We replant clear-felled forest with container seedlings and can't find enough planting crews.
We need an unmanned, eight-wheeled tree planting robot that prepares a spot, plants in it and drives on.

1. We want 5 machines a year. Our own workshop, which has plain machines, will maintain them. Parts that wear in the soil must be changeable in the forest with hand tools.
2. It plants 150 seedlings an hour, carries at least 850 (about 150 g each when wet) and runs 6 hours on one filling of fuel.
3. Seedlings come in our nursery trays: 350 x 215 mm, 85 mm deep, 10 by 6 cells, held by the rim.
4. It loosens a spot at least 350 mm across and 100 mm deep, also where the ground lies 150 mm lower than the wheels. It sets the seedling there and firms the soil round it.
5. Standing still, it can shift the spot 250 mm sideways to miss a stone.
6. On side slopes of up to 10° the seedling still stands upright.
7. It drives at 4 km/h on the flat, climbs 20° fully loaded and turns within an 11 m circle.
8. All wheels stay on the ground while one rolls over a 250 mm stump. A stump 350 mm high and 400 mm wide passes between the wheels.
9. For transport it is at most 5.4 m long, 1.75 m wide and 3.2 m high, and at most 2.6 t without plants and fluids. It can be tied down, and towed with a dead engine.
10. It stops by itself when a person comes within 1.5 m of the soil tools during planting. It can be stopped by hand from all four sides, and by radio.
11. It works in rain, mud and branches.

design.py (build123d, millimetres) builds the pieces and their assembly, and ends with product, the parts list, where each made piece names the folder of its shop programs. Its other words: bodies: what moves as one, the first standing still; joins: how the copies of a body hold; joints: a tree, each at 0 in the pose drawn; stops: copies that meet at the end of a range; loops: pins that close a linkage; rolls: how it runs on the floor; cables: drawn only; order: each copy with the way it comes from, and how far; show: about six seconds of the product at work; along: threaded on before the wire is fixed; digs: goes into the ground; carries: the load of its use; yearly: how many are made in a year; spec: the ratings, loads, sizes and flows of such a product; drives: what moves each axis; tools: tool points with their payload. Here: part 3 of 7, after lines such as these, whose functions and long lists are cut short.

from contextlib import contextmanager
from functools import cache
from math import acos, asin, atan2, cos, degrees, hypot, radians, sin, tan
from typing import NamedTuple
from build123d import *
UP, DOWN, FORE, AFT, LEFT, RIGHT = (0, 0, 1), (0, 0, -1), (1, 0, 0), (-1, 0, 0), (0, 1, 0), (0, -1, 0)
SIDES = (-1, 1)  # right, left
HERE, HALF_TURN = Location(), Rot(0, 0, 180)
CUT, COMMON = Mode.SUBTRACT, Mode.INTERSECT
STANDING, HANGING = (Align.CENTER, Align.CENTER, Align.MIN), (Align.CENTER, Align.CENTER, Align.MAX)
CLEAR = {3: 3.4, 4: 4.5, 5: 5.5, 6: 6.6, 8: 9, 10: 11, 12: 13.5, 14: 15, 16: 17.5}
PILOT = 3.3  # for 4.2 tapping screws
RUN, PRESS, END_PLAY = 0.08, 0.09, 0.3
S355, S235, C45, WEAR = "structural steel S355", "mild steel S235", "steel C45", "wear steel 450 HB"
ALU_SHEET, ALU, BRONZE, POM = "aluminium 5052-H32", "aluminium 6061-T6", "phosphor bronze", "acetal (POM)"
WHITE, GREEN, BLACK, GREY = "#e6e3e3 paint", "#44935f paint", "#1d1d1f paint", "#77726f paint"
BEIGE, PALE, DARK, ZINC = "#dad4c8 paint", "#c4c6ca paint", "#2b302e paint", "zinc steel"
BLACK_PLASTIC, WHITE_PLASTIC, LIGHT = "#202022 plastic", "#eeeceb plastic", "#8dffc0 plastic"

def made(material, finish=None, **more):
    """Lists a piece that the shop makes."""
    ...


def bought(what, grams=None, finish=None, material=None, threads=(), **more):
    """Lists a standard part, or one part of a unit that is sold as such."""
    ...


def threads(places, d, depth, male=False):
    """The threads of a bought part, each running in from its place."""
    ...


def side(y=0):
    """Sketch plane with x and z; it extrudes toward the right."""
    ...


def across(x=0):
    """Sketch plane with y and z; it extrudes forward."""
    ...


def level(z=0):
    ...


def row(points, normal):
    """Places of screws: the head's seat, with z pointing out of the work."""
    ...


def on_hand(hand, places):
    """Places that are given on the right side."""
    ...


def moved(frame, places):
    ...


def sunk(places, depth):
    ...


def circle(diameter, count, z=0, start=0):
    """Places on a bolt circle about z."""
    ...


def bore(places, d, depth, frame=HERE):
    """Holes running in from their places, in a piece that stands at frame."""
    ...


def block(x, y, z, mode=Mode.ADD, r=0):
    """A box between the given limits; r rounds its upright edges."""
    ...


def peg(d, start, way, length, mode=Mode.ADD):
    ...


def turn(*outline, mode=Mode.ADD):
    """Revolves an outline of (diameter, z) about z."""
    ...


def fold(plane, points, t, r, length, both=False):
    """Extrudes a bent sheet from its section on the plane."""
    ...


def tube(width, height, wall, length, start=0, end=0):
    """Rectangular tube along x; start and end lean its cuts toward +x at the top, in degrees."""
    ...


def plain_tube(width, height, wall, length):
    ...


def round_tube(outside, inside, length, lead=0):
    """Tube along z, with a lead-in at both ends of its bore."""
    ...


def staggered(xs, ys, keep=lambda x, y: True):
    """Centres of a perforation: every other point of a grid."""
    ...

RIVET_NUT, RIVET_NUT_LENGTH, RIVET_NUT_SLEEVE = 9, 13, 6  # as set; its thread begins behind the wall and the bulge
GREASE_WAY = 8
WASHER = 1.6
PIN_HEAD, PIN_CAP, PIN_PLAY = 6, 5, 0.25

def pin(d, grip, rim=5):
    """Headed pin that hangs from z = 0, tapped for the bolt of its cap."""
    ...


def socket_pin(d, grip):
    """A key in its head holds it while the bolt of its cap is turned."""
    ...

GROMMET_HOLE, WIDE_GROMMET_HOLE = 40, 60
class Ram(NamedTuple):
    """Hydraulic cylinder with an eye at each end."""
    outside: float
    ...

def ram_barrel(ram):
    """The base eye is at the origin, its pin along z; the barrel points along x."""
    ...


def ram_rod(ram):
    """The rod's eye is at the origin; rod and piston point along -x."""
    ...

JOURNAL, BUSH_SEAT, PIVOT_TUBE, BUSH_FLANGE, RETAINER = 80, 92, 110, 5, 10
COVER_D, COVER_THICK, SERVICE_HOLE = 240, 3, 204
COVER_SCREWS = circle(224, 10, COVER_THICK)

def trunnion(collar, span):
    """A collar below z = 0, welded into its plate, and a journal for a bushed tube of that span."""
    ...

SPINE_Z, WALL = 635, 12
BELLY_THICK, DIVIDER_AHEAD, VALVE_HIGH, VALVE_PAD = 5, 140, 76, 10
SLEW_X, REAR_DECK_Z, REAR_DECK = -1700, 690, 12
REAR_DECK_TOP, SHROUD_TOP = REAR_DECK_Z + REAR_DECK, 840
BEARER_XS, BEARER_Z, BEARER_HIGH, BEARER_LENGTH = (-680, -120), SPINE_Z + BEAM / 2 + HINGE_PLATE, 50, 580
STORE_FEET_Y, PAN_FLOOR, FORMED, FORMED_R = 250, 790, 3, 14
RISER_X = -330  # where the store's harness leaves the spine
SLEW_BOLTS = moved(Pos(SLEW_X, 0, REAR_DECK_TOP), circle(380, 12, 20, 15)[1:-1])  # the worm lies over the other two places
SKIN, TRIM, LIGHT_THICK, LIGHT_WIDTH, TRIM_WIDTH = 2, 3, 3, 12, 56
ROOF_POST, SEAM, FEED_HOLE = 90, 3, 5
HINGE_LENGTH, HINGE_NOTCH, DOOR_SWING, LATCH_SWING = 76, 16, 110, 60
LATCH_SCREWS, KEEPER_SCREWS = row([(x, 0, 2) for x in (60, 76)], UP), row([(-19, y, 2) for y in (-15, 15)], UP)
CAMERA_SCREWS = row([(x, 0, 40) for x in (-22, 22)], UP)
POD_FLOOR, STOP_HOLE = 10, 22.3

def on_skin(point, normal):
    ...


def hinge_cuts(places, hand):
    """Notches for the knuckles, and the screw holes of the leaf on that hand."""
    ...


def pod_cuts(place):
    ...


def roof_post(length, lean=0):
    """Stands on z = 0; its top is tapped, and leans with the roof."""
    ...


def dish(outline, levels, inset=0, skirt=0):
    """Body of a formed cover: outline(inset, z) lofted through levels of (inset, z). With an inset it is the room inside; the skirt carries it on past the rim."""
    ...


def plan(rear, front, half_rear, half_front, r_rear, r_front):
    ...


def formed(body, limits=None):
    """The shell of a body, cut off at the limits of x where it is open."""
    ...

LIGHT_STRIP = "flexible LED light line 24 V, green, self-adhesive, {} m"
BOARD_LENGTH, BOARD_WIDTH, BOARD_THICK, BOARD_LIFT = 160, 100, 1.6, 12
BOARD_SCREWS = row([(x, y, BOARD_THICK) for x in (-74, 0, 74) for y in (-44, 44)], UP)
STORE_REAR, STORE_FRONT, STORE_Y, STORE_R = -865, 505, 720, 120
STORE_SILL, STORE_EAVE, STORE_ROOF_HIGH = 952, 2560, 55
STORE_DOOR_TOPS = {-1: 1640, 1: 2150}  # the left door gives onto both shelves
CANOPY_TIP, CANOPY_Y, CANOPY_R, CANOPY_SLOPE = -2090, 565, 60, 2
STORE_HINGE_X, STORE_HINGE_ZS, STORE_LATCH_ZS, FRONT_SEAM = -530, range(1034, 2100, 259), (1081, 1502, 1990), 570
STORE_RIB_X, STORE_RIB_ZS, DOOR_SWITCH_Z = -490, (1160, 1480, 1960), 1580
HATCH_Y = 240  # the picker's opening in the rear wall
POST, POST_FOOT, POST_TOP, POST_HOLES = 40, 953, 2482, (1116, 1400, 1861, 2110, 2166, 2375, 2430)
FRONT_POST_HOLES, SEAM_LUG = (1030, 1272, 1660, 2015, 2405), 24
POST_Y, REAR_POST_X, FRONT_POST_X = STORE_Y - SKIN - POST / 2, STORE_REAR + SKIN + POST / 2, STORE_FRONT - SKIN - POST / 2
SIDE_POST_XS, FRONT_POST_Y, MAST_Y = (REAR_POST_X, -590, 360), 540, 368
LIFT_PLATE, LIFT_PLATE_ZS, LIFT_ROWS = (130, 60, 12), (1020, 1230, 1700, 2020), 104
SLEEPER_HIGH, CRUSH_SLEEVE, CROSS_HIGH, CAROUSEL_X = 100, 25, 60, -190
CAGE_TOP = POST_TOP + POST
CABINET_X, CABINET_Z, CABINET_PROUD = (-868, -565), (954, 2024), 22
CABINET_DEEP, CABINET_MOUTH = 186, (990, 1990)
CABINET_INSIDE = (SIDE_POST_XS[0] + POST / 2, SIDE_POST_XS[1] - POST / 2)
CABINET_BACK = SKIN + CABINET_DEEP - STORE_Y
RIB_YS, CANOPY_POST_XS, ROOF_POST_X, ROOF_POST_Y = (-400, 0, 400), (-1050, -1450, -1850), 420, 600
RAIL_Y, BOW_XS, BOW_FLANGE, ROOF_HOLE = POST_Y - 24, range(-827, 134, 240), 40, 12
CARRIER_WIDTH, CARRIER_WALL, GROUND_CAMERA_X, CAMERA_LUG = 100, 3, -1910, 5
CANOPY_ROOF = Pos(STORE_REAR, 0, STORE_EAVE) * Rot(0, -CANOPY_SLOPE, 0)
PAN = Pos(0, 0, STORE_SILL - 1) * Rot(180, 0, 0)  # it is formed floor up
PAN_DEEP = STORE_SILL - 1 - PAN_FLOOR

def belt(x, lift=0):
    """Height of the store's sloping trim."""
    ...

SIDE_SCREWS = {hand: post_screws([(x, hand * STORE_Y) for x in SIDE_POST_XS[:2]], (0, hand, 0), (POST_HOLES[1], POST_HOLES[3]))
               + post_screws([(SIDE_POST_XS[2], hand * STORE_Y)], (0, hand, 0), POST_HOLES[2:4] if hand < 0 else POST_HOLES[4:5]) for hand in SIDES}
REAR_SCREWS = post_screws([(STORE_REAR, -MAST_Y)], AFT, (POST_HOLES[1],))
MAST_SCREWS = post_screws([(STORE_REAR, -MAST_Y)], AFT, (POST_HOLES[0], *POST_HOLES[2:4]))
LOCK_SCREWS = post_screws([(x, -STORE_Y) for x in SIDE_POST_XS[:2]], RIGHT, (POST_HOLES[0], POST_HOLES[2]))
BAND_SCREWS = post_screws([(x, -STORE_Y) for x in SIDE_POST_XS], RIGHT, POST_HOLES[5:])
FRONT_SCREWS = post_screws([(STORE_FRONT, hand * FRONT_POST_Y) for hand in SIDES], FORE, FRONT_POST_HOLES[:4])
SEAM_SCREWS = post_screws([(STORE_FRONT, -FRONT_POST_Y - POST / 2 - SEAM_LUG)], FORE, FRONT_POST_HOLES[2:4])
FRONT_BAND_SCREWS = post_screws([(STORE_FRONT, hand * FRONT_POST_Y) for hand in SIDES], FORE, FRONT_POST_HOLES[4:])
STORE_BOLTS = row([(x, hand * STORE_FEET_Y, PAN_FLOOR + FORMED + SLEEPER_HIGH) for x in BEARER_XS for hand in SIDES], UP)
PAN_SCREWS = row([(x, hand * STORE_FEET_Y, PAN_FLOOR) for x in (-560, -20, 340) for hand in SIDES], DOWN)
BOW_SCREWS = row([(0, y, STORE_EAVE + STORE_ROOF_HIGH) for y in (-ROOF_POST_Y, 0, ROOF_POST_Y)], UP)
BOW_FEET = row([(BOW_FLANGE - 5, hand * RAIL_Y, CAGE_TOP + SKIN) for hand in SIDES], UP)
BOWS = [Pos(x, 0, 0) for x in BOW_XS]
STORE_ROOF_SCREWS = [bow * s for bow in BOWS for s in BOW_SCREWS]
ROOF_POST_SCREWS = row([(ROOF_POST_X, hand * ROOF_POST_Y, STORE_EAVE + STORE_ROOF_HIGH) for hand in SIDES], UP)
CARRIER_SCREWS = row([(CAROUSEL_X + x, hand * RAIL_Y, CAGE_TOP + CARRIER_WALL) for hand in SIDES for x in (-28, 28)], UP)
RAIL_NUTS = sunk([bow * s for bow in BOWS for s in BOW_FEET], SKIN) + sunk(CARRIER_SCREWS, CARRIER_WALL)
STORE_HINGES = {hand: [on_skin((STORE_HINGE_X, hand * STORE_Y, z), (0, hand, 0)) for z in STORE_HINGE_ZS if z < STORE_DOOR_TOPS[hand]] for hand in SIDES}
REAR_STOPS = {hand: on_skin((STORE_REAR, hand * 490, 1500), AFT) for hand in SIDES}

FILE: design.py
GUARD_LUGS = [Pos(-2010, y, CAGE_TOP) * Rot(0, 0, 180 * (y < 0)) for y in RIB_YS[::2]]  # in the canopy's corners
GUARD_SCANNER = Pos(0, 72, 0) * Rot(180, 0, 0)
GUARD_SCREWS = row([(x, y, -CAMERA_LUG) for x in (-28, 28) for y in (-28, 28)], DOWN)
CAMERA_LUGS = [Pos(GROUND_CAMERA_X, y, CAGE_TOP) * Rot(0, 0, 180 * (y > 0)) for y in RIB_YS[::2]]
GROUND_CAMERA = Pos(0, 55, 0) * Rot(180, 0, 0)
STORE_PODS = {hand: on_skin((-232, hand * STORE_Y, 2490), (0, hand, 0)) for hand in SIDES}
STORE_STOPS = {hand: on_skin((2, hand * STORE_Y, 1765), (0, hand, 0)) for hand in SIDES}
HANDLES = {hand: on_skin((197, hand * STORE_Y, 1030), (0, hand, 0)) for hand in SIDES}
LATCHES = {hand: [on_skin((STORE_FRONT, hand * FRONT_SEAM, z), FORE) * Rot(0, 0, 90 + 90 * hand) for z in STORE_LATCH_ZS if z < STORE_DOOR_TOPS[hand]] for hand in SIDES}
BEZEL_SCREWS = row([(x, y, -SKIN) for x in (-62, 62) for y in (-50, 50)], DOWN)
STORE_LIGHT_FEED = on_skin((-480, -STORE_Y - TRIM, belt(-480, -7)), RIGHT)
ANTENNA = Pos(BOW_XS[2], -480, STORE_EAVE + STORE_ROOF_HIGH)


def canopy_post_length(x):
    return STORE_EAVE - CAGE_TOP + (STORE_ROOF_HIGH - FORMED) / cos(radians(CANOPY_SLOPE)) - (STORE_REAR - x) * tan(radians(CANOPY_SLOPE))


CANOPY_SCREWS = [Pos(x, y, CAGE_TOP + canopy_post_length(x)) * Rot(0, -CANOPY_SLOPE, 0) * Pos(0, 0, FORMED) for x in CANOPY_POST_XS for y in RIB_YS]


def store_wrap(out, t, front_end, canopy=True):
    """Upright sheet along the store's right side, from the canopy's middle or the rear wall's opening round to the front."""
    y, x, taper = STORE_Y + out, STORE_FRONT + out, atan2(STORE_Y - CANOPY_Y, STORE_REAR - CANOPY_TIP)
    tip = CANOPY_TIP - out
    crease = STORE_REAR - out * tan(taper / 2)
    rear = [(tip, -0.5), (tip, -y + (crease - tip) * tan(taper), CANOPY_R + out - t), (crease, -y, 40 + out - t)] if canopy else [(STORE_REAR, -HATCH_Y), (STORE_REAR, -y, 3)]
    fold(level(STORE_SILL), [*rear, (x, -y), (x, -front_end)], t, STORE_R + out - t, STORE_EAVE - STORE_SILL)


def belt_band(low, high):
    with BuildSketch(side()) as band:
        Polygon((-2200, belt(-2200, low)), (600, belt(600, low)), (600, belt(600, high)), (-2200, belt(-2200, high)), align=None)
    extrude(band.sketch, amount=800, both=True, mode=COMMON)


def store_skin(hand, mode):
    """The white skin of that side: without its door (CUT), or the door alone (COMMON)."""
    seam = SEAM / 2 if mode == CUT else -SEAM / 2
    with BuildPart() as part:
        store_wrap(0, SKIN, FRONT_SEAM + SEAM / 2, canopy=False)
        belt_band(-1500, -1)
        block((STORE_HINGE_X - seam, 600), (-800, 0), (900, STORE_DOOR_TOPS[hand] + seam), mode)
    return mirror(part.part, Plane.XZ) if hand > 0 else part.part


def bezel_cuts(place):
    with Locations(place):
        Box(104, 124, 10, mode=CUT)
    bore(moved(place, BEZEL_SCREWS), 4.5, SKIN)


def store_side(hand):
    """A side's fixed panel, which turns the rear corner and forms half of the rear wall."""
    skin = store_skin(hand, CUT)
    with BuildPart() as part:
        add(skin)
        bore(SIDE_SCREWS[hand] + on_hand(hand, REAR_SCREWS + MAST_SCREWS + LOCK_SCREWS), CLEAR[6], SKIN)
        bore(on_hand(hand, [STORE_LIGHT_FEED]), FEED_HOLE, TRIM + SKIN)
        hinge_cuts(STORE_HINGES[hand], hand)
        bezel_cuts(REAR_STOPS[hand])
    return part.part


@made(ALU_SHEET, WHITE)
def make_right_store_side():
    with BuildPart() as part:
        add(store_side(-1))
        bezel_cuts(STORE_STOPS[-1])
        bore(SEAM_SCREWS, CLEAR[6], SKIN)
        block(CABINET_INSIDE, (-800, -700), CABINET_MOUTH, CUT)
    return part.part

@made(ALU_SHEET, WHITE)
def make_left_store_side():
    panel = store_side(1)
    with BuildPart() as part:
        add(panel)
        for z in LIFT_PLATE_ZS:
            block((STORE_REAR, STORE_REAR + SKIN), (MAST_Y - LIFT_PLATE[0] / 2 - 14, MAST_Y + LIFT_PLATE[0] / 2 + 2), (z - LIFT_PLATE[1] / 2 - 2, z + LIFT_PLATE[1] / 2 + 2), CUT)
    return part.part


def store_door(hand):
    skin = store_skin(hand, COMMON)
    with BuildPart() as part:
        add(skin)
        hinge_cuts(STORE_HINGES[hand], -hand)
        with Locations(HANDLES[hand]):
            Box(130.6, 56.6, 10, mode=CUT)
        bore([latch * screw for latch in LATCHES[hand] for screw in KEEPER_SCREWS], CLEAR[4], 5)
    return part.part


@made(ALU_SHEET, WHITE)
def make_right_store_door():
    return store_door(-1)


@made(ALU_SHEET, WHITE)
def make_left_store_door():
    door = store_door(1)
    with BuildPart() as part:
        add(door)
        bezel_cuts(STORE_STOPS[1])
    return part.part


@made(ALU_SHEET, WHITE)
def make_store_front():
    with BuildPart() as part:
        half = FRONT_SEAM - SEAM / 2
        block((STORE_FRONT - SKIN, STORE_FRONT), (-half, half), (STORE_SILL, belt(STORE_FRONT, -1)))
        bore(FRONT_SCREWS, CLEAR[6], SKIN)
        bore([latch * screw for hand in SIDES for latch in LATCHES[hand] for screw in LATCH_SCREWS], CLEAR[4], 5)
    return part.part


@made(ALU_SHEET, GREEN)
def make_right_band():
    with BuildPart() as part:
        store_wrap(0, SKIN, FRONT_SEAM + 0.5)
        belt_band(1, 600)
        with BuildSketch(side()):
            Polygon((STORE_REAR, STORE_EAVE - 1), (600, STORE_EAVE - 1), (600, 2000), (-2200, 2000), (-2200, STORE_EAVE - 1 - (STORE_REAR + 2200) * tan(radians(CANOPY_SLOPE))), align=None)
        extrude(amount=800, both=True, mode=COMMON)
        bore(row([(x, -STORE_Y, z) for x, z in staggered(range(-130, 271, 20), range(2305, 2530, 16))], RIGHT), 13, SKIN)
        bore(BAND_SCREWS, CLEAR[6], SKIN)
        pod_cuts(STORE_PODS[-1])
    return part.part


@made(ALU_SHEET, GREEN)
def make_left_band():
    return mirror(make_right_band(), Plane.XZ)


@made(ALU_SHEET, GREEN)
def make_front_band():
    with BuildPart() as part:
        block((STORE_FRONT - SKIN, STORE_FRONT), (0.5 - FRONT_SEAM, FRONT_SEAM - 0.5), (belt(STORE_FRONT, 1), STORE_EAVE - 1))
        bore(FRONT_BAND_SCREWS, CLEAR[6], SKIN)
    return part.part


@made(ALU_SHEET, BLACK)
def make_right_store_trim():
    with BuildPart() as part:
        store_wrap(TRIM, TRIM, 0.5)
        belt_band(2 - TRIM_WIDTH / 2, TRIM_WIDTH / 2 - 2)
        bore([STORE_LIGHT_FEED], FEED_HOLE, TRIM)
    return part.part


@made(ALU_SHEET, BLACK)
def make_left_store_trim():
    return mirror(make_right_store_trim(), Plane.XZ)


@bought(LIGHT_STRIP.format(3.8), 200, LIGHT, "silicone")
def make_right_store_light():
    with BuildPart() as part:
        store_wrap(TRIM + LIGHT_THICK, LIGHT_THICK, 0.5)
        belt_band(-10, LIGHT_WIDTH - 10)
    return part.part


@bought(LIGHT_STRIP.format(3.8) + ", left", 200, LIGHT, "silicone")
def make_left_store_light():
    return mirror(make_right_store_light(), Plane.XZ)


ROOF_EDGE = [(0, 0), (1, 12), (45, STORE_ROOF_HIGH)]


def store_roof_body(inset=0, skirt=0):
    return dish(lambda i, z: plan(STORE_REAR - 100 + i, STORE_FRONT - i, STORE_Y - i, STORE_Y - i, 80 - i, STORE_R - i), ROOF_EDGE, inset, skirt)


@made("ASA", BLACK_PLASTIC)
def make_store_roof():
    with BuildPart() as part:
        add(formed(store_roof_body, (STORE_REAR, 600)))
        bore(STORE_ROOF_SCREWS + ROOF_POST_SCREWS, ROOF_HOLE, FORMED, Pos(0, 0, STORE_EAVE))
        bore([ANTENNA], CLEAR[14], FORMED, Pos(0, 0, STORE_EAVE))
    return part.part


def canopy_roof_body(inset=0, skirt=0):
    length = STORE_REAR - CANOPY_TIP
    taper = (STORE_Y - CANOPY_Y) / length
    return dish(lambda i, z: plan(i - length, 100 - i, CANOPY_Y - i + i * taper, STORE_Y - i + (100 - i) * taper, CANOPY_R - i, 80 - i), ROOF_EDGE, inset, skirt)


@made("ASA", BLACK_PLASTIC)
def make_canopy_roof():
    with BuildPart() as part:
        add(formed(canopy_roof_body, (-2000, -0.5)))
        bore(CANOPY_SCREWS, ROOF_HOLE, FORMED, CANOPY_ROOF)
    return part.part


@made(ALU_SHEET)
def make_roof_bow():
    """A Z section under the store's roof; the middle one also carries the antenna."""
    with BuildPart() as part:
        top, web = STORE_EAVE + STORE_ROOF_HIGH - FORMED - SKIN, BOW_FLANGE / 2
        fold(side(), [(-web, top), (web - SKIN, top), (web - SKIN, CAGE_TOP), (web + 30, CAGE_TOP)], SKIN, 3, 2 * POST_Y, both=True)
        with BuildSketch(across()):
            half = [(RAIL_Y + 16, CAGE_TOP), (RAIL_Y + 16, top - 50), (RAIL_Y - 14, top - 12), (RAIL_Y - 14, top + SKIN)]
            Polygon(*half, *[(-y, z) for y, z in half[::-1]], align=None)
        extrude(amount=60, both=True, mode=COMMON)
        bore(BOW_SCREWS, RIVET_NUT, FORMED + SKIN)
        bore(BOW_FEET, CLEAR[6], SKIN)
        bore([ANTENNA], CLEAR[14], FORMED + SKIN, BOWS[2])
    return part.part


@bought("stepped sealing washer M6, 26 across, with a spigot 8 x 3", 5, "stainless steel", "stainless steel 304")
def make_roof_washer():
    """Its spigot takes the screw's force, so that the roof can grow and shrink under it."""
    with BuildPart() as part:
        turn((6.4, -FORMED), (8, -FORMED), (8, 0), (26, 0), (26, WASHER), (6.4, WASHER))
    return part.part


@bought("self-adhesive EPDM joint tape 36 x 1, 1.3 m", 60, "black rubber", "rubber EPDM")
def make_roof_tape():
    """Seals the joint between the roofs of store and canopy."""
    with BuildPart() as part:
        drop = 18 * tan(radians(CANOPY_SLOPE))
        fold(side(), [(-18, -drop), (0, 0), (18, 0)], 1, 5, 1300, both=True)
    return part.part


@made(S235, BLACK)
def make_camera_lug():
    """Lies on a rib of the canopy; its camera looks down at the planting spot."""
    with BuildPart() as part:
        block((-35, 35), (-POST / 2 + 4, 85), (0, CAMERA_LUG), r=5)
        bore(moved(GROUND_CAMERA, CAMERA_SCREWS), 4, 50)
        bore([GROUND_CAMERA], 14, CAMERA_LUG)
    return part.part


@made(S235, BLACK)
def make_guard_lug():
    with BuildPart() as part:
        block((-40, 40), (-POST / 2 + 4, 112), (0, CAMERA_LUG), r=5)
        bore(moved(GUARD_SCANNER, GUARD_SCREWS), CLEAR[6], CAMERA_LUG)
        bore([GUARD_SCANNER], 20, CAMERA_LUG)
    return part.part


@bought("outdoor 3D safety laser scanner 24 V 10 W, two channels, hemispherical field, range 6 m, switched field sets", 1200, "#e8c820 paint", ALU, threads(sunk(GUARD_SCREWS, CAMERA_LUG), 6, 10))
def make_guard_scanner():
    """The two look down past the planting unit, one on each side, so that each sees into the other's shadows. They guard the room within 2 m of the cutter,
    down to 200 above the ground; the slew's and the feed's sensors choose the field that leaves out the unit itself. Whoever comes in stops the robot."""
    with BuildPart() as part:
        block((-40, 40), (-40, 40), (0, 36), r=8)
        with Locations((0, 0, 36)):
            Sphere(34)
        bore(sunk(GUARD_SCREWS, CAMERA_LUG), 6, 10)
    return part.part


def pan_body(inset=0, skirt=0):
    def outline(i, z):
        return plan(STORE_REAR + i, STORE_FRONT - i, STORE_Y - i, STORE_Y - i, 12 - inset, STORE_R - i)
    with BuildPart() as body:
        add(dish(outline, [(0, 0), (6.5, PAN_DEEP - 47), (52, PAN_DEEP)], inset, skirt))
        split(bisect_by=Plane((STORE_REAR + 130, 0, PAN_DEEP), z_dir=(-82, 0, 130)).offset(-inset), keep=Keep.BOTTOM)  # clears the tyres
    return body.part


@made("ASA", BLACK_PLASTIC)
def make_store_pan():
    with BuildPart() as part:
        add(formed(pan_body))
        bore(PAN_SCREWS, CLEAR[6], FORMED, PAN)
        bore(STORE_BOLTS, 44, 120, PAN)
        bore([Pos(RISER_X, 0, 850)], WIDE_GROMMET_HOLE, 120, PAN)
    return part.part


SLEEPER = Pos(STORE_REAR + 85, 0, PAN_FLOOR + FORMED + SLEEPER_HIGH / 2)
CROSS_XS = (REAR_POST_X + 2, SIDE_POST_XS[1], CAROUSEL_X + 250, SIDE_POST_XS[2])
CROSS_WIDTH, CROSS_LENGTH, FRONT_CROSS_LENGTH = 30, 2 * POST_Y + 10, 2 * FRONT_POST_Y + POST
TABLE_BEARER_XS, TABLE_BEARER_LENGTH = (CAROUSEL_X - 130, CAROUSEL_X + 130), 2 * STORE_FEET_Y + 60


@made(S235, BLACK)
def make_sleeper():
    with BuildPart() as part:
        tube(60, SLEEPER_HIGH, 4, 1235, start=-56, end=40)
        frame = Pos(0, STORE_FEET_Y, 0) * SLEEPER
        bore(STORE_BOLTS[1::2], CRUSH_SLEEVE, SLEEPER_HIGH, frame)
        bore(PAN_SCREWS[1::2], RIVET_NUT, 9, frame)
    return part.part


@made(S235, BLACK)
def make_crush_sleeve():
    """Carries a bolt's force through the sleeper."""
    with BuildPart() as part:
        round_tube(CRUSH_SLEEVE, CRUSH_SLEEVE - 8, SLEEPER_HIGH)
    return part.part


@made(S235, BLACK)
def make_floor_cross():
    return plain_tube(CROSS_WIDTH, CROSS_HIGH, 2, CROSS_LENGTH)


@made(S235, BLACK)
def make_front_floor_cross():
    return plain_tube(CROSS_WIDTH, CROSS_HIGH, 2, FRONT_CROSS_LENGTH)


@made(S235, BLACK)
def make_table_bearer():
    return plain_tube(CROSS_WIDTH, CROSS_HIGH, 3, TABLE_BEARER_LENGTH)


def store_post(holes):
    """Its drilled face looks along +z."""
    with BuildPart() as part:
        tube(POST, POST, 3, POST_TOP - POST_FOOT)
        bore(row([(z - POST_FOOT, 0, POST / 2) for z in holes], UP), RIVET_NUT, 4)
    return part.part


@made(S235, BLACK)
def make_store_post():
    return store_post(POST_HOLES)


@made(S235, BLACK)
def make_store_front_post():
    return store_post(FRONT_POST_HOLES)


@made(S235, BLACK)
def make_seam_lug():
    """Welded to the right front post, it holds the side panel's edge above the door."""
    with BuildPart() as part:
        block((-16, 16), (-9, SEAM_LUG), (-LUG_THICK, 0))
        bore([HERE], 6, LUG_THICK)
    return part.part


@made(S355, BLACK)
def make_lift_plate():
    """Four are welded across the left mast. They stand out through the skin, and take the picker's lift on two rows of screws."""
    with BuildPart() as part:
        width, high, thick = LIFT_PLATE
        block((-width / 2, width / 2), (-high / 2, high / 2), (0, thick), r=5)
        bore([Pos(hand * LIFT_ROWS / 2, 0, thick) for hand in SIDES], 8, thick)
    return part.part


@made(S235, BLACK)
def make_rear_top_cross():
    return plain_tube(POST, POST, 3, 2 * POST_Y + POST)


@made(S235, BLACK)
def make_front_top_cross():
    return plain_tube(POST, POST, 2, FRONT_CROSS_LENGTH)


@made(S235, BLACK)
def make_top_rail():
    with BuildPart() as part:
        tube(POST, POST, 2, SIDE_POST_XS[2] - REAR_POST_X)
        bore([p for p in RAIL_NUTS if p.position.Y > 0], RIVET_NUT, 3, Pos(REAR_POST_X + POST / 2, RAIL_Y, POST_TOP + POST / 2))
    return part.part


@made(S235, BLACK)
def make_corner_plate():
    """Ties a top rail to the front cross tube, inside the rounded corner."""
    with BuildPart() as part:
        with BuildSketch():
            Polygon((310, POST_Y - 12), (375, POST_Y - 12), (FRONT_POST_X + 10, FRONT_POST_Y + 40), (FRONT_POST_X + 10, 500), (FRONT_POST_X - 40, 500), (310, 630), align=None)
        extrude(amount=2, both=True)
    return part.part


@made(S235, BLACK)
def make_front_roof_post():
    return roof_post(ROOF_POST - 4)


CANOPY_BAR_X, CANOPY_BAR = CANOPY_TIP + SKIN + 15, 30


@made(S235, BLACK)
def make_canopy_rib():
    return plain_tube(POST, POST, 2, REAR_POST_X - POST / 2 - CANOPY_BAR_X - CANOPY_BAR / 2)


@made(S235, BLACK)
def make_canopy_bar():
    return plain_tube(CANOPY_BAR, CANOPY_BAR, 2, 1000)


@made(S235, BLACK)
def make_long_canopy_post():
    return roof_post(canopy_post_length(CANOPY_POST_XS[0]), CANOPY_SLOPE)


@made(S235, BLACK)
def make_middle_canopy_post():
    return roof_post(canopy_post_length(CANOPY_POST_XS[1]), CANOPY_SLOPE)


@made(S235, BLACK)
def make_short_canopy_post():
    return roof_post(canopy_post_length(CANOPY_POST_XS[2]), CANOPY_SLOPE)


@made("PA12", BLACK_PLASTIC)
def make_stop_bezel():
    with BuildPart() as part:
        with BuildSketch():
            RectangleRounded(150, 166, 30)
        with BuildSketch(level(14)):
            RectangleRounded(142, 158, 26)
        loft()
        block((-51, 51), (-61, 61), (-14, 0), r=6)
        with BuildSketch(level(-10)):
            RectangleRounded(84, 100, 14)
        with BuildSketch(level(14)):
            RectangleRounded(104, 124, 20)
        loft(mode=CUT)
        bore(BEZEL_SCREWS, PILOT, 14)
        bore([HERE], STOP_HOLE, 14)
    return part.part


@made("PA12", BLACK_PLASTIC)
def make_door_handle():
    with BuildPart() as part:
        block((-77, 77), (-40, 40), (0, 3), r=4)
        block((-65, 65), (-28, 28), (-24, 0))
        block((-58, 58), (-22, 22), (-21, 3), CUT, r=5)
    return part.part


LATCH, LATCH_PIVOT = "stainless toggle latch 110, over centre, with a safety catch and a friction brake in its pivot", Pos(38, 0, 9)


@bought(LATCH, 45, "stainless steel", "stainless steel 304")
def make_latch_base():
    with BuildPart() as part:
        block((8, 84), (-13, 13), (0, 2))
        block((10, 50), (-13, 13), (2, 15))
        block((18, 50), (-8.1, 8.1), (2, 15), CUT)
        block((10, 18), (-8.1, 8.1), (7, 15), CUT)
        peg(4, LATCH_PIVOT.position - (0, 9, 0), LEFT, 18)
        bore(LATCH_SCREWS, 4.5, 2)
    return part.part


@bought(LATCH, 28, "stainless steel", "stainless steel 304")
def make_latch_lever():
    """Its tail meets the base when it is open. Lever and loop are drawn as one"""
    with BuildPart() as part:
        (x, _, z), swing = LATCH_PIVOT.position, radians(LATCH_SWING)
        block((-28, x + (z - 2 - 2 * cos(swing)) / sin(swing)), (-8, 8), (z - 2, z + 2))
        block((-24.2, 4), (-5, 5), (z - 2, z + 2), CUT)
        peg(8, (x, -8, z), LEFT, 16)
        peg(4.1, (x, -8, z), LEFT, 16, CUT)
    return part.part


@bought("stainless keeper for a toggle latch", 15, "stainless steel", "stainless steel 304")
def make_latch_keeper():
    with BuildPart() as part:
        block((-28, -10), (-21, 21), (0, 2))
        block((-24.2, -16), (-4.5, 4.5), (2, 11))
        bore(KEEPER_SCREWS, 4.5, 2)
    return part.part


@bought("combination antenna, GNSS and 868 MHz radio with a coax each, with warning beacon 24 V, M14 stud", 450, WHITE_PLASTIC, "ASA", threads([HERE], 14, 20, True))
def make_antenna():
    with BuildPart() as part:
        turn((0, -20), (14, -20), (14, 0), (90, 0), (86, 14), (62, 30), (60, 56), (44, 72), (0, 78))
    return part.part


# The electrical cabinet stands between the two rear posts on the right

CABINET_MIDDLE, CABINET_WALL = sum(CABINET_INSIDE) / 2, 4
CABINET_OUTLINE = [(SKIN - STORE_Y, 987), (CABINET_BACK, 987), (CABINET_BACK, 1993), (SKIN - STORE_Y, 1993)]


def in_cabinet(z):
    return on_skin((CABINET_MIDDLE, CABINET_BACK - CABINET_WALL, z), RIGHT)


MODULE_SCREWS = row([(end * 88, 0, 3) for end in (-1, 1)], UP)
BOARD_ZS, FUSES_Z, RELAY_Z, CONVERTER_Z, CONTACTORS_Z, BUFFER_Z, CABINET_GLAND = (1140, 1255), 1345, 1416, 1512, 1843, 1935, 1040
DRIVE_ZS = range(1593, 1780, 46)  # five servo drives
MODULE_DEEP = {FUSES_Z: 70, RELAY_Z: 100, CONVERTER_Z: 70, **dict.fromkeys(DRIVE_ZS, 70), CONTACTORS_Z: 100, BUFFER_Z: 100}
REAR_BOARDS, PLUG_HIGH = [in_cabinet(z) for z in BOARD_ZS], 14


@made(S235, BLACK)
def make_cabinet():
    with BuildPart() as part:
        fold(across(CABINET_MIDDLE), CABINET_OUTLINE, CABINET_WALL, CABINET_WALL, CABINET_INSIDE[1] - CABINET_INSIDE[0] - 2 * CABINET_WALL, both=True)
        bore([in_cabinet(z) * s for z in MODULE_DEEP for s in MODULE_SCREWS], 4, 3 + CABINET_WALL)
        bore([board * s for board in REAR_BOARDS for s in BOARD_SCREWS], 3, 6)
        bore([in_cabinet(CABINET_GLAND)], WIDE_GROMMET_HOLE, CABINET_WALL)
    return part.part


@made(S235, BLACK)
def make_cabinet_side():
    with BuildPart() as part:
        with BuildSketch(across()):
            Polygon(*CABINET_OUTLINE, align=None)
        extrude(amount=CABINET_WALL / 2, both=True)
    return part.part


CABINET_FACE = sunk(LOCK_SCREWS, -CABINET_PROUD)


@made(ALU_SHEET, BEIGE)
def make_cabinet_door():
    with BuildPart() as part:
        (rear, front), face = CABINET_X, -STORE_Y - CABINET_PROUD
        fold(level(CABINET_Z[0]), [(rear + 7, -STORE_Y), (rear + 7, face), (front, face), (front, -STORE_Y)], SKIN, SKIN, CABINET_Z[1] - CABINET_Z[0])
        bore(CABINET_FACE, CLEAR[6], SKIN)
    return part.part


@made(ALU_SHEET, BEIGE)
def make_cabinet_door_end():
    with BuildPart() as part:
        block((CABINET_X[0] + 7, CABINET_X[1]), (-STORE_Y - CABINET_PROUD, -STORE_Y), (0, SKIN))
    return part.part


@made(ALU, BEIGE)
def make_door_sleeve():
    with BuildPart() as part:
        round_tube(16, 8, CABINET_PROUD - SKIN)
    return part.part


@bought("self-adhesive EPDM foam seal 25 x 28, 2.5 m", 200, "black rubber", "foam")
def make_cabinet_seal():
    """Drawn as the door squeezes it, from 28 to 20"""
    with BuildPart() as part:
        for grown, mode in ((10, Mode.ADD), (-15, CUT)):
            x, z = ((low - grown, high + grown) for low, high in (CABINET_INSIDE, CABINET_MOUTH))
            block(x, (SKIN - STORE_Y - CABINET_PROUD, -STORE_Y), z, mode)
    return part.part


@bought("thumb screw M6 x 40 with square knob", 40, "#eeebe6 paint", "zinc", threads([HERE], 6, 40, True))
def make_thumb_screw():
    with BuildPart() as part:
        block((-17, 17), (-17, 17), (0, 8), r=6)
        Cylinder(3, 40, align=HANGING)
    return part.part


def module(high, deep):
    with BuildPart() as part:
        block((-96, 96), (-high / 2, high / 2), (0, 3))
        block((-78, 78), (-high / 2, high / 2), (3, deep), r=3)
        block((-60, 60), (-10, 10), (deep, deep + PLUG_HIGH))  # keyed plugs
        bore(MODULE_SCREWS, CLEAR[4], 3)
    return part.part


@bought("servo drive 48 V 12 A, 30 A peak, with CAN and safe torque off", 500, "#33373d paint", ALU)
def make_servo_drive():
    return module(40, MODULE_DEEP[DRIVE_ZS[0]])


@bought("converter 24 V to 48 V 750 W with fuses and current limit", 1600, "aluminium", ALU)
def make_converter():
    return module(110, MODULE_DEEP[CONVERTER_Z])


@bought("capacitor buffer 48 V 10 F with brake chopper, 200 W resistor and an output fuse of 100 A", 2200, "aluminium", ALU)
def make_buffer():
    """Gives the drives' peaks, and takes up what the lift returns."""
    return module(90, MODULE_DEEP[BUFFER_Z])


@bought("safety relay 24 V, two channels, with radio stop receiver and aerial socket, 30 A contacts for 24 V, and outputs for contactors and safe torque off", 700, "#e8c820 plastic", "PC V0")
def make_safety_relay():
    return module(70, MODULE_DEEP[RELAY_Z])


@bought("DC power distribution unit 48 V: two 150 A contactors in series with mirror contacts, precharge, five fuses of 20 A and one of 3 A", 1500, BLACK_PLASTIC, "PA6-GF30 V0")
def make_contactor_unit():
    """Lies between the buffer and the drives, so that a stop parts them from its charge."""
    return module(80, MODULE_DEEP[CONTACTORS_Z])


@bought("fuse box 24 V 100 A with two banks: fuses of 40, 30, 7.5 and 3 A, and three of 10 A", 450, BLACK_PLASTIC, "PA6-GF30 V0")
def make_fuse_box():
    return module(60, MODULE_DEEP[FUSES_Z])


@bought("hexagon spacer M3 x 12, male and female", 3, "brass", "brass C360", threads([HERE], 3, 6, True) + threads([Pos(0, 0, BOARD_LIFT)], 3, 8))
def make_board_spacer():
    with BuildPart() as part:
        with BuildSketch():
            RegularPolygon(2.75, 6, major_radius=False)
        extrude(amount=BOARD_LIFT)
        Cylinder(1.5, 6, align=HANGING)
        bore([Pos(0, 0, BOARD_LIFT)], 3, 8)
    return part.part


# ---------------------------------------------------------------- tray carousel

FLOOR_PLATE, TABLE_HIGH, SHELF_R, SHELF_THICK = 8, 110, 630, 4
TRAY_LENGTH, TRAY_WIDTH, TRAY_DEEP, TRAY_RIM, TRAY_RADIUS, TRAYS_A_SHELF = 350, 215, 85, 6, 442, 8
SHELF_ZS = (1290, 1800)  # the picker reaches both, and both are loaded through the left door
CELLS, CELL_PITCH, TRAY_BAR_GAP = (10, 6), (32, 31), 10
COLUMN_D, COLUMN_TOP, COLUMN_JOURNAL = 100, CAGE_TOP - 30, 25
COLUMN_BEARING = Pos(CAROUSEL_X, 0, CAGE_TOP + CARRIER_WALL)
BEARING_BOLTS = row([(0, hand * 50, 12) for hand in SIDES], UP)
TABLE = Pos(CAROUSEL_X, 0, POST_FOOT + FLOOR_PLATE)
FLOOR_PORT = Pos(RISER_X - 120, 0, POST_FOOT + FLOOR_PLATE)
TABLE_BOLTS = circle(250, 4, 12, 45)
COLUMN_BOLTS = circle(150, 4, TABLE_HIGH + 12, 45)
COMPUTER = Pos(CAROUSEL_X - 60, 330, POST_FOOT + FLOOR_PLATE)
COMPUTER_SCREWS = row([(end * 140, 0, 4) for end in (-1, 1)], UP)
TRAY_PLACES = circle(2 * TRAY_RADIUS, TRAYS_A_SHELF)
RIB_PLACES = circle(COLUMN_D, TRAYS_A_SHELF, -SHELF_THICK, 180 / TRAYS_A_SHELF)
LUG_THICK, LUG_HOLE, TRAY_BAR_THICK, DOOR_SWITCH_HIGH = 8, 17, 5, 18
TRAY_BARS = [Pos(REAR_POST_X, 0, z + TRAY_RIM + TRAY_BAR_GAP) for z in SHELF_ZS]
TRAY_BAR_SCREWS = row([(0, hand * (MAST_Y - POST / 2 - LUG_HOLE), TRAY_BAR_THICK) for hand in SIDES], UP)
DOOR_SWITCHES = {hand: Pos(SIDE_POST_XS[2] - POST / 2, hand * POST_Y, DOOR_SWITCH_Z) * Rot(0, 0, 90) for hand in SIDES}
DOOR_SWITCH_SCREW = Pos(0, LUG_HOLE, DOOR_SWITCH_HIGH)


@made(S235, BLACK)
def make_floor_plate():
    with BuildPart() as part:
        block((CROSS_XS[1] + 24, CROSS_XS[2] + 10), (-200, 440), (POST_FOOT, POST_FOOT + FLOOR_PLATE), r=5)
        block((CROSS_XS[1] - 10, CROSS_XS[1] + 30), (-200, 440), (POST_FOOT, POST_FOOT + FLOOR_PLATE))
        bore([FLOOR_PORT], WIDE_GROMMET_HOLE, FLOOR_PLATE)
        bore([Pos(BEARER_XS[1], STORE_FEET_Y, POST_FOOT + FLOOR_PLATE)], 40, FLOOR_PLATE)
        bore(moved(TABLE, TABLE_BOLTS), 8, 20)
        bore(moved(COMPUTER, COMPUTER_SCREWS), 6, 12)
    return part.part


TABLE_UNIT = "rotary table 180 with worm reducer 80:1 and 48 V 200 W servo with absolute encoder"


@bought(TABLE_UNIT, 9000, BLACK, ALU)
def make_table_case():
    with BuildPart() as part:
        block((-105, 105), (-105, 105), (0, 12), r=10)
        turn((0, 12), (200, 12), (200, 90), (120, 90), (120, 30), (0, 30))
        block((90, 160), (-70, 70), (15, 85))
        block((95, 155), (-190, -70), (20, 80))
        bore(TABLE_BOLTS, CLEAR[8], 12)
    return part.part


@bought(TABLE_UNIT, 3000, ZINC, C45, threads(sunk(COLUMN_BOLTS, 12), 8, 16))
def make_table_ring():
    with BuildPart() as part:
        turn((0, 30.1), (119.9, 30.1), (119.9, 90.2), (180, 90.2), (180, TABLE_HIGH), (0, TABLE_HIGH))
        bore(sunk(COLUMN_BOLTS, 12), 8, 16)
    return part.part


@made(ALU_SHEET)
def make_column_foot():
    with BuildPart() as part:
        peg(180, (0, 0, TABLE_HIGH), UP, 12)
        bore(COLUMN_BOLTS, CLEAR[8], 12)
    return part.part


COLUMN_FOOT = TABLE.position.Z + TABLE_HIGH + 12


@made(ALU)
def make_column():
    with BuildPart() as part:
        round_tube(COLUMN_D, COLUMN_D - 10, COLUMN_TOP - COLUMN_FOOT)
    return part.part


@made(ALU)
def make_column_head():
    with BuildPart() as part:
        spigot, journal = COLUMN_D - 10.4, COLUMN_JOURNAL - RUN
        turn((0, -15), (spigot - 2, -15), (spigot, -14), (spigot, 0), (COLUMN_D, 0), (COLUMN_D, 10), (journal, 10), (journal, 73), (journal - 4, 75), (0, 75))
    return part.part


@made(S235, BLACK)
def make_bearing_carrier():
    """A channel across the cage's top, which steadies the column on slopes."""
    with BuildPart() as part:
        half = CARRIER_WIDTH / 2
        fold(side(), [(CAROUSEL_X + x, CAGE_TOP + z) for x, z in ((-half, 40), (-half, 0), (half, 0), (half, 40))], CARRIER_WALL, 3, 2 * RAIL_Y + 32, both=True)
        bore([COLUMN_BEARING], 40, CARRIER_WALL)
        bore(moved(COLUMN_BEARING, BEARING_BOLTS), CLEAR[10], 12 + CARRIER_WALL)
        bore(CARRIER_SCREWS, CLEAR[6], CARRIER_WALL)
    return part.part


@bought("sealed, self-aligning ball bearing 25 in a two-bolt flange", 600, "#3d5a78 paint", "cast iron")
def make_column_bearing():
    with BuildPart() as part:
        with BuildSketch():
            SlotOverall(130, 34, rotation=90)
        extrude(amount=12)
        turn((0, 0), (68, 0), (68, 26), (36, 26), (36, 36), (0, 36))
        Hole(COLUMN_JOURNAL / 2)
        bore(BEARING_BOLTS, CLEAR[8], 12)
    return part.part


@made(ALU_SHEET)
def make_shelf():
    """The trays hang by their rims in its windows."""
    with BuildPart() as part:
        with BuildSketch():
            Circle(SHELF_R)
            Circle(COLUMN_D / 2 + 0.15, mode=CUT)
            with Locations(*TRAY_PLACES):
                RectangleRounded(TRAY_LENGTH - 19, TRAY_WIDTH - 19, 8, mode=CUT)
            with Locations(*[(p.position.X, p.position.Y) for p in COLUMN_BOLTS + TABLE_BOLTS]):
                Circle(14, mode=CUT)  # for a long key
        extrude(amount=-SHELF_THICK)
    return part.part


@made(ALU_SHEET)
def make_shelf_rib():
    with BuildPart() as part:
        with BuildSketch(side()):
            tip = SHELF_R - 20 - COLUMN_D / 2
            Polygon((0, 0), (0, -60), (100, -60), (tip, -25), (tip, 0), align=None)
        extrude(amount=SHELF_THICK / 2, both=True)
    return part.part


@made(S235, BLACK)
def make_post_lug():
    """Its edge at y = 0 is welded to a post."""
    with BuildPart() as part:
        block((-16, 16), (0, 30), (-LUG_THICK, 0))
        bore([Pos(0, LUG_HOLE, 0)], 6, LUG_THICK)
    return part.part


@made(S355, ZINC)
def make_tray_bar():
    """Lies over the outer rim of the tray that is being picked, so that it doesn't rise with a seedling."""
    with BuildPart() as part:
        half, edge = MAST_Y - POST / 2 - 5, CAROUSEL_X - TRAY_RADIUS - TRAY_LENGTH / 2 + 8 - REAR_POST_X
        block((-12, edge), (-half, half), (0, TRAY_BAR_THICK), r=5)
        bore(TRAY_BAR_SCREWS, CLEAR[6], TRAY_BAR_THICK)
    return part.part


@bought("inductive safety door switch 24 V, two channels, range 6", 60, "#e8c820 plastic", "PBT-GF30")
def make_door_switch():
    with BuildPart() as part:
        block((-18, 18), (5, 30), (0, DOOR_SWITCH_HIGH), r=2)
        bore([DOOR_SWITCH_SCREW], CLEAR[6], DOOR_SWITCH_HIGH)
    return part.part


@bought("nursery tray 350 x 215 with 60 cells", 500, BLACK_PLASTIC, "PP", prop=True)
def make_tray():
    with BuildPart() as part:
        block((-TRAY_LENGTH / 2, TRAY_LENGTH / 2), (-TRAY_WIDTH / 2, TRAY_WIDTH / 2), (0, TRAY_RIM))
        block((10 - TRAY_LENGTH / 2, TRAY_LENGTH / 2 - 10), (10 - TRAY_WIDTH / 2, TRAY_WIDTH / 2 - 10), (TRAY_RIM - TRAY_DEEP, 0), r=8)
        with BuildSketch(level(TRAY_RIM)):
            with GridLocations(*CELL_PITCH, *CELLS):
                Rectangle(CELL_PITCH[0] - 3, CELL_PITCH[1] - 3)
        extrude(amount=4 - TRAY_DEEP, mode=CUT)
    return part.part


@bought("fanless vehicle computer 24 V 60 W with RTK receiver, Ethernet switch and CAN", 4500, "#33373d paint", ALU)
def make_computer():
    with BuildPart() as part:
        block((-150, 150), (-80, 80), (0, 4))
        block((-125, 125), (-90, 90), (4, 80), r=5)
        for y in range(-72, 73, 24):
            block((-125, 125), (y - 5, y + 5), (65, 80), CUT)
        bore(COMPUTER_SCREWS, CLEAR[6], 4)
    return part.part


# ================================================================ planting unit
# Cradle, beam and tools have their origin on the tilt axis, in the beam's middle plane:
# x forward, y across the beam, z up along it.

ARM_X, TILT_Z, ARM_LEAN = -2225, 1150, 52
ARM = Pos(ARM_X, 0, TILT_Z) * Rot(ARM_LEAN, 0, 0)
SLEW_SWING, TILT_TRAVEL, FEED, TUBE_STROKE, PACKER_STROKE, JAW_SWING = 60, 90, 800, 310, 280, 10
TURRET_Z, TURRET_BASE, TURRET_Y, TURRET_SIDE, TURRET_TOP = 850, 15, 130, 6, 1275
TURRET_FLOOR, TURRET_FRONT = TURRET_Z + TURRET_BASE, -1500
CRADLE_X, PLATE, TILT_EYE, TILT_SPAN, CRANK = 60, 15, 44, 250, 200
TILT_PLANE = CRADLE_X + PLATE + 1 + TILT_EYE / 2
TURRET_REAR = ARM_X + 161
TILT_ANCHOR = (620, 1215)  # y, z

TILT_RAM = Ram(73, 63, 36, 40, (TILT_EYE, TILT_EYE), 500, 285, 335)
TILT_SHOULDER = CRADLE_X + PLATE + 5
TILT_TUBE_X = ARM_X + TILT_SHOULDER + END_PLAY + BUSH_FLANGE
FORK_X, FORK_CHEEK, FORK_SPACER, TILT_BOSS = CRADLE_X + PLATE + TILT_EYE + 2, 12, (-15, 115), 70
ANCHOR_LENGTH, ANCHOR_GUSSET = 135, 10
FORK_ROOM = 1.5  # for the scatter of the welded fork, so that the cap seats on the crank pin and not on the plate
CRANK_GRIP, ANCHOR_GRIP = FORK_X + FORK_CHEEK - CRADLE_X + FORK_ROOM, TILT_EYE + 1 + ANCHOR_LENGTH
CRANK_LOCK = row([(30, 0, PIN_HEAD)], UP)
CRANK_PIN = Pos(FORK_X + FORK_CHEEK, 0, CRANK) * Rot(0, 90, 0)
TILT_NIPPLE = row([(PIVOT_TUBE / 2, 0, 56)], FORE)
TURRET_BOLTS = moved(Pos(SLEW_X, 0, TURRET_FLOOR), circle(180, 12, 0, 15))
TURRET_HOOD, TURRET_PILOT = 6, 140
TURRET_PORT = Pos(-1848, 85, TURRET_TOP)  # for the tilt cylinder's hoses
TURRET_COVERS = [Pos(TURRET_FRONT, 0, 1130) * Rot(0, 90, 0), Pos(SLEW_X, 0, TURRET_TOP)]
TURRET_OUTLINE = [(TURRET_REAR + PLATE, 1060), (-1900, TURRET_FLOOR), (TURRET_FRONT - 60, TURRET_FLOOR), (TURRET_FRONT, 960), (TURRET_FRONT, TURRET_TOP), (-1885, TURRET_TOP), (TURRET_REAR + PLATE, 1225)]

SLEW_UNIT = "slew drive 330, sealed worm reducer 61:1 with hydraulic orbital motor 50 cm3 and absolute encoder"


@bought(SLEW_UNIT, 30000, BLACK, "ductile iron")
def make_slew_case():
    with BuildPart() as part:
        turn((240, 0), (410, 0), (410, 20), (340, 20), (340, 105), (240, 105))
        peg(90, (205, -170, 72), LEFT, 270)
        block((165, 245), (100, 250), (32, 112), r=8)
        bore(moved(Pos(-SLEW_X, 0, -REAR_DECK_TOP), SLEW_BOLTS), CLEAR[12], 20)
    return part.part


SLEW_RING_TAPS = moved(Pos(-SLEW_X, 0, -REAR_DECK_TOP), sunk(TURRET_BOLTS, TURRET_BASE))


@bought(SLEW_UNIT, 14000, PALE, C45, threads(SLEW_RING_TAPS, 12, 26))
def make_slew_ring():
    with BuildPart() as part:
        top = TURRET_Z - REAR_DECK_TOP
        turn((120, 5), (239.9, 5), (239.9, 105.2), (330, 105.2), (330, top), (TURRET_PILOT - 0.4, top), (TURRET_PILOT - 0.4, top + 5), (TURRET_PILOT - 2, top + 6), (120, top + 6))
        bore(SLEW_RING_TAPS, 12, 26)
    return part.part


@made(S355, GREY)
def make_turret_base():
    with BuildPart() as part:
        peg(420, (SLEW_X, 0, TURRET_Z), UP, TURRET_BASE)
        peg(TURRET_PILOT, (SLEW_X, 0, TURRET_Z), UP, TURRET_BASE, CUT)
        bore(TURRET_BOLTS, CLEAR[12], TURRET_BASE)
    return part.part


@made(S355, GREY)
def make_turret_side():
    with BuildPart() as part:
        with BuildSketch(side()):
            Polygon(*TURRET_OUTLINE, align=None)
        extrude(amount=TURRET_SIDE / 2, both=True)
    return part.part


TURRET_INSIDE = TURRET_Y - TURRET_SIDE


@made(S355, GREY)
def make_turret_hood():
    """Front and top of the turret; the cover in front gives onto the tilt bearing's retainer, the one on top onto the slew ring's bolts."""
    with BuildPart() as part:
        fold(side(), TURRET_OUTLINE[2:6] + [(TURRET_REAR + PLATE + 1, 1225)], TURRET_HOOD, 10, 2 * TURRET_INSIDE, both=True)
        bore(TURRET_COVERS, SERVICE_HOLE, TURRET_HOOD)
        bore([cover * screw for cover in TURRET_COVERS for screw in COVER_SCREWS], 6, 9)
        bore([TURRET_PORT], GROMMET_HOLE, TURRET_HOOD)
    return part.part


@made(S355, GREY)
def make_turret_chin():
    with BuildPart() as part:
        fold(side(), [(TURRET_OUTLINE[0][0] + 0.5, TURRET_OUTLINE[0][1] - 3), (TURRET_OUTLINE[1][0], TURRET_FLOOR + 0.2)], 5, 0, 2 * TURRET_INSIDE, both=True)
        bore([Pos(-1975, 20, 961) * Rot(0, 52, 0) * Pos(0, 0, 20)], 120, 40)
    return part.part


@made(S355, GREY)
def make_turret_back():
    """Carries the tilt bearing, and on its long ear the tilt cylinder."""
    y, z = TILT_ANCHOR
    with BuildPart() as part:
        with BuildSketch(across(TURRET_REAR)):
            Polygon((-TURRET_Y, 1050), (TURRET_Y + 40, 1050), (y + 12, z - 53), (y - 7, z + 54), (260, 1225), (-TURRET_Y, 1225), align=None)
            with Locations((0, TILT_Z)):
                Circle(PIVOT_TUBE / 2 + 0.15, mode=CUT)
            with Locations(TILT_ANCHOR):
                Circle(56)
                Circle(TILT_BOSS / 2 + 0.15, mode=CUT)
        extrude(amount=PLATE)
    return part.part


@made(S355, GREY)
def make_turret_gusset():
    with BuildPart() as part:
        with BuildSketch(level(TILT_ANCHOR[1])):
            x, tip = TURRET_REAR + PLATE, TILT_ANCHOR[0] - TILT_BOSS / 2
            Polygon((x, TURRET_Y), (x + 160, TURRET_Y), (x + 160, TURRET_Y + 20), (ARM_X + FORK_X + ANCHOR_LENGTH, tip), (x, tip), align=None)
        extrude(amount=ANCHOR_GUSSET / 2, both=True)
    return part.part


@made(S355, GREY)
def make_turret_bulkhead():
    with BuildPart() as part:
        block((0, WALL), (-TURRET_INSIDE, TURRET_INSIDE), (-80, 80))
        peg(PIVOT_TUBE + 0.3, (0, 0, 0), FORE, WALL, CUT)
    return part.part


@made(S355, GREY)
def make_tilt_tube():
    with BuildPart() as part:
        round_tube(PIVOT_TUBE, BUSH_SEAT, TILT_SPAN, 1)
        bore(TILT_NIPPLE, GREASE_WAY, 20)
    return part.part


@made(S355, GREY)
def make_tilt_trunnion():
    return trunnion(TILT_SHOULDER - CRADLE_X, TILT_SPAN)


@made(S355, GREY)
def make_anchor_boss():
    """Holds the pin of the tilt cylinder's base."""
    with BuildPart() as part:
        round_tube(TILT_BOSS, TILT_RAM.pin + 0.1, ANCHOR_LENGTH, 1)
    return part.part


@made(S355, GREY)
def make_fork_spacer():
    with BuildPart() as part:
        round_tube(TILT_BOSS, TILT_BOSS - 16, TILT_EYE + 2)
    return part.part


@made(S355, GREY)
def make_fork_cheek():
    """With the cradle plate it forms the fork of the tilt crank."""
    with BuildPart() as part:
        with BuildSketch(across(FORK_X)):
            SlotArc(Edge.make_line((*FORK_SPACER, 0), (0, CRANK, 0)), TILT_BOSS + 10)
            with Locations((0, CRANK)):
                Circle((TILT_RAM.pin + PIN_PLAY) / 2, mode=CUT)
        extrude(amount=FORK_CHEEK)
        bore(moved(CRANK_PIN, CRANK_LOCK), 8, PIN_HEAD + FORK_CHEEK)
    return part.part


@made(C45, ZINC)
def make_crank_pin():
    """A screw through its head holds it still, so that only the cylinder's bushed eye wears."""
    with BuildPart() as part:
        add(pin(TILT_RAM.pin, CRANK_GRIP, 19))
        bore(CRANK_LOCK, CLEAR[8], PIN_HEAD)
    return part.part


@made(C45, ZINC)
def make_anchor_pin():
    return socket_pin(TILT_RAM.pin, ANCHOR_GRIP)


TILT_CYLINDER = "hydraulic cylinder 63/36 x 285, 180 bar, with sealed, bronze-bushed eyes, load-holding valves and position sensor"


@bought(TILT_CYLINDER, 5200, DARK, S355)
def make_tilt_barrel():
    return ram_barrel(TILT_RAM)


@bought(TILT_CYLINDER, 4200, "chrome", C45)
def make_tilt_rod():
    return ram_rod(TILT_RAM)


# ---------------------------------------------------------------- cradle

MAST, MAST_AT, MAST_TOP, HEAD_Z, HEAD_THICK = 100, 140, 1565, -130, 12
SLEEVE, SLEEVE_WALL, SLEEVE_FOOT, SLEEVE_TOP = 120, 5, -70, 480
PAD_D, PAD_SPIGOT, PAD_PLAY, PAD_ZS = 84, 25, 0.4, (-24, 428)
PAD_THICK = (SLEEVE - MAST) / 2 - SLEEVE_WALL - PAD_PLAY
FEED_AT, FEED_TOP, FEED_FOOT, CHEEK, FEED_GAP = -25, 775, -190, 6, 58
FEED_RAM = Ram(50, 40, 25, 20, (FEED_GAP - 1, FEED_GAP - 1), FEED_TOP - FEED_FOOT - 2, FEED + 4)
FEED_GRIP = FEED_GAP + 2 * CHEEK
TRANSPORT_PIN, TRANSPORT_Y, TRANSPORT_Z, TRANSPORT_STOWED_Z, CLIP_WIRE = 16, 54, -42, 140, 3
CLIP_Z = -FEED_GRIP - END_PLAY - CLIP_WIRE / 2
GUARD_BACK, GUARD_TOP = -65, 810
DUCT_HIGH, DUCT_FOOT, DUCT_TOP = 70, 250, 910
TUBE_AT, TUBE_D, TUBE_TOP, TUBE_FOOT = 420, 60, 335, -380
CHUTE_BACK, CHUTE_GAP, CHUTE_FOOT, CHUTE_TOP = 325, 94, -100, 375
ALONG_BEAM = Rot(0, -90, 0)  # turns a tube's x to z
PADS = [Pos(0, MAST_AT, z) * Rot(0, 0, a) * Pos(SLEEVE / 2 - SLEEVE_WALL, 0, 0) * Rot(0, -90, 0) for z in PAD_ZS for a in (0, 90, 180, 270)]
VALVE_SHELF = GUARD_BACK - VALVE_PAD
CRADLE_BACK, CRADLE_HEEL = GUARD_BACK - VALVE_PAD / 2, -110  # the cradle plate laps half of the valve shelf's edge, for a corner weld
ARM_VALVES = Pos(-72, VALVE_SHELF, -40) * Rot(90, 0, 0) * Rot(0, 0, -90)
VALVE_HOOD_X, VALVE_HOOD_Z, VALVE_HOOD_BACK = (-163, 57), (-200, 95), -195
VALVE_HOOD_SCREWS = row([(x, VALVE_SHELF - 2, z) for x in (VALVE_HOOD_X[0] + 14, VALVE_HOOD_X[1] - 14) for z in (VALVE_HOOD_Z[0] - 18, VALVE_HOOD_Z[1] + 18)], RIGHT)


@made(S355, GREY)
def make_cradle_plate():
    """Welded to the sleeve on one side of the trunnion and to the valve shelf on the other, it closes a box with the feed's cheek."""
    with BuildPart() as part:
        with BuildSketch(across(CRADLE_X)):
            heel = [(CRADLE_BACK, CRADLE_HEEL), (10, CRADLE_HEEL), (TRANSPORT_Y, SLEEVE_FOOT)]  # it leaves the transport pin's clip within reach from below
            Polygon(*heel, (190, SLEEVE_FOOT), (190, 145), (30, CRANK + 40), (-30, CRANK + 40), (CRADLE_BACK, CRANK), align=None)
            Circle(PIVOT_TUBE / 2 + 0.15, mode=CUT)
            with Locations((0, CRANK)):
                Circle((TILT_RAM.pin + PIN_PLAY) / 2, mode=CUT)
        extrude(amount=PLATE)
    return part.part


@made(S355, GREY)
def make_sleeve():
    with BuildPart() as part:
        tube(SLEEVE, SLEEVE, SLEEVE_WALL, SLEEVE_TOP - SLEEVE_FOOT)
        bore(PADS, PAD_SPIGOT, SLEEVE_WALL + 1, Pos(0, MAST_AT, SLEEVE_FOOT) * ALONG_BEAM)
    return part.part


@made(POM, WHITE_PLASTIC)
def make_wear_pad():
    """The beam shuts it in. Its play takes up the beam's coat and the scatter of both tubes."""
    with BuildPart() as part:
        spigot = PAD_SPIGOT + PRESS
        turn((0, PAD_THICK), (PAD_D - 4, PAD_THICK), (PAD_D, PAD_THICK - 2), (PAD_D, 0), (spigot, 0), (spigot, -4), (spigot - 1, -4.5), (0, -4.5))
    return part.part


@made(S355, GREY)
def make_feed_cheek():
    with BuildPart() as part:
        with BuildSketch(across()):
            under, back = MAST_AT - SLEEVE / 2, GUARD_BACK + CHEEK
            Polygon((back, SLEEVE_FOOT), (under, SLEEVE_FOOT), (under, 250), (10, 340), (10, GUARD_TOP), (back, GUARD_TOP), align=None)
            with Locations((FEED_AT, FEED_TOP)):
                Circle((FEED_RAM.pin + PIN_PLAY) / 2, mode=CUT)
            with Locations((0, CRANK)):
                Circle(22, mode=CUT)  # gives onto the crank pin's bolt
            with Locations((TRANSPORT_Y, TRANSPORT_Z), (TRANSPORT_Y, TRANSPORT_STOWED_Z)):
                Circle((TRANSPORT_PIN + 2 * PIN_PLAY) / 2, mode=CUT)
        extrude(amount=CHEEK / 2, both=True)
    return part.part


@made(S355, GREY)
def make_feed_back():
    with BuildPart() as part:
        block((-FEED_GAP / 2 - CHEEK, FEED_GAP / 2 + CHEEK), (GUARD_BACK, GUARD_BACK + CHEEK), (SLEEVE_FOOT, GUARD_TOP))
    return part.part


@made(S355, PALE)
def make_feed_cap():
    with BuildPart() as part:
        block((-FEED_GAP / 2 - CHEEK, FEED_GAP / 2 + CHEEK), (GUARD_BACK, 10), (GUARD_TOP, GUARD_TOP + CHEEK), r=3)
    return part.part


@made(S355, GREY)
def make_hose_duct():
    return plain_tube(DUCT_HIGH, 50, 3, DUCT_TOP - DUCT_FOOT)
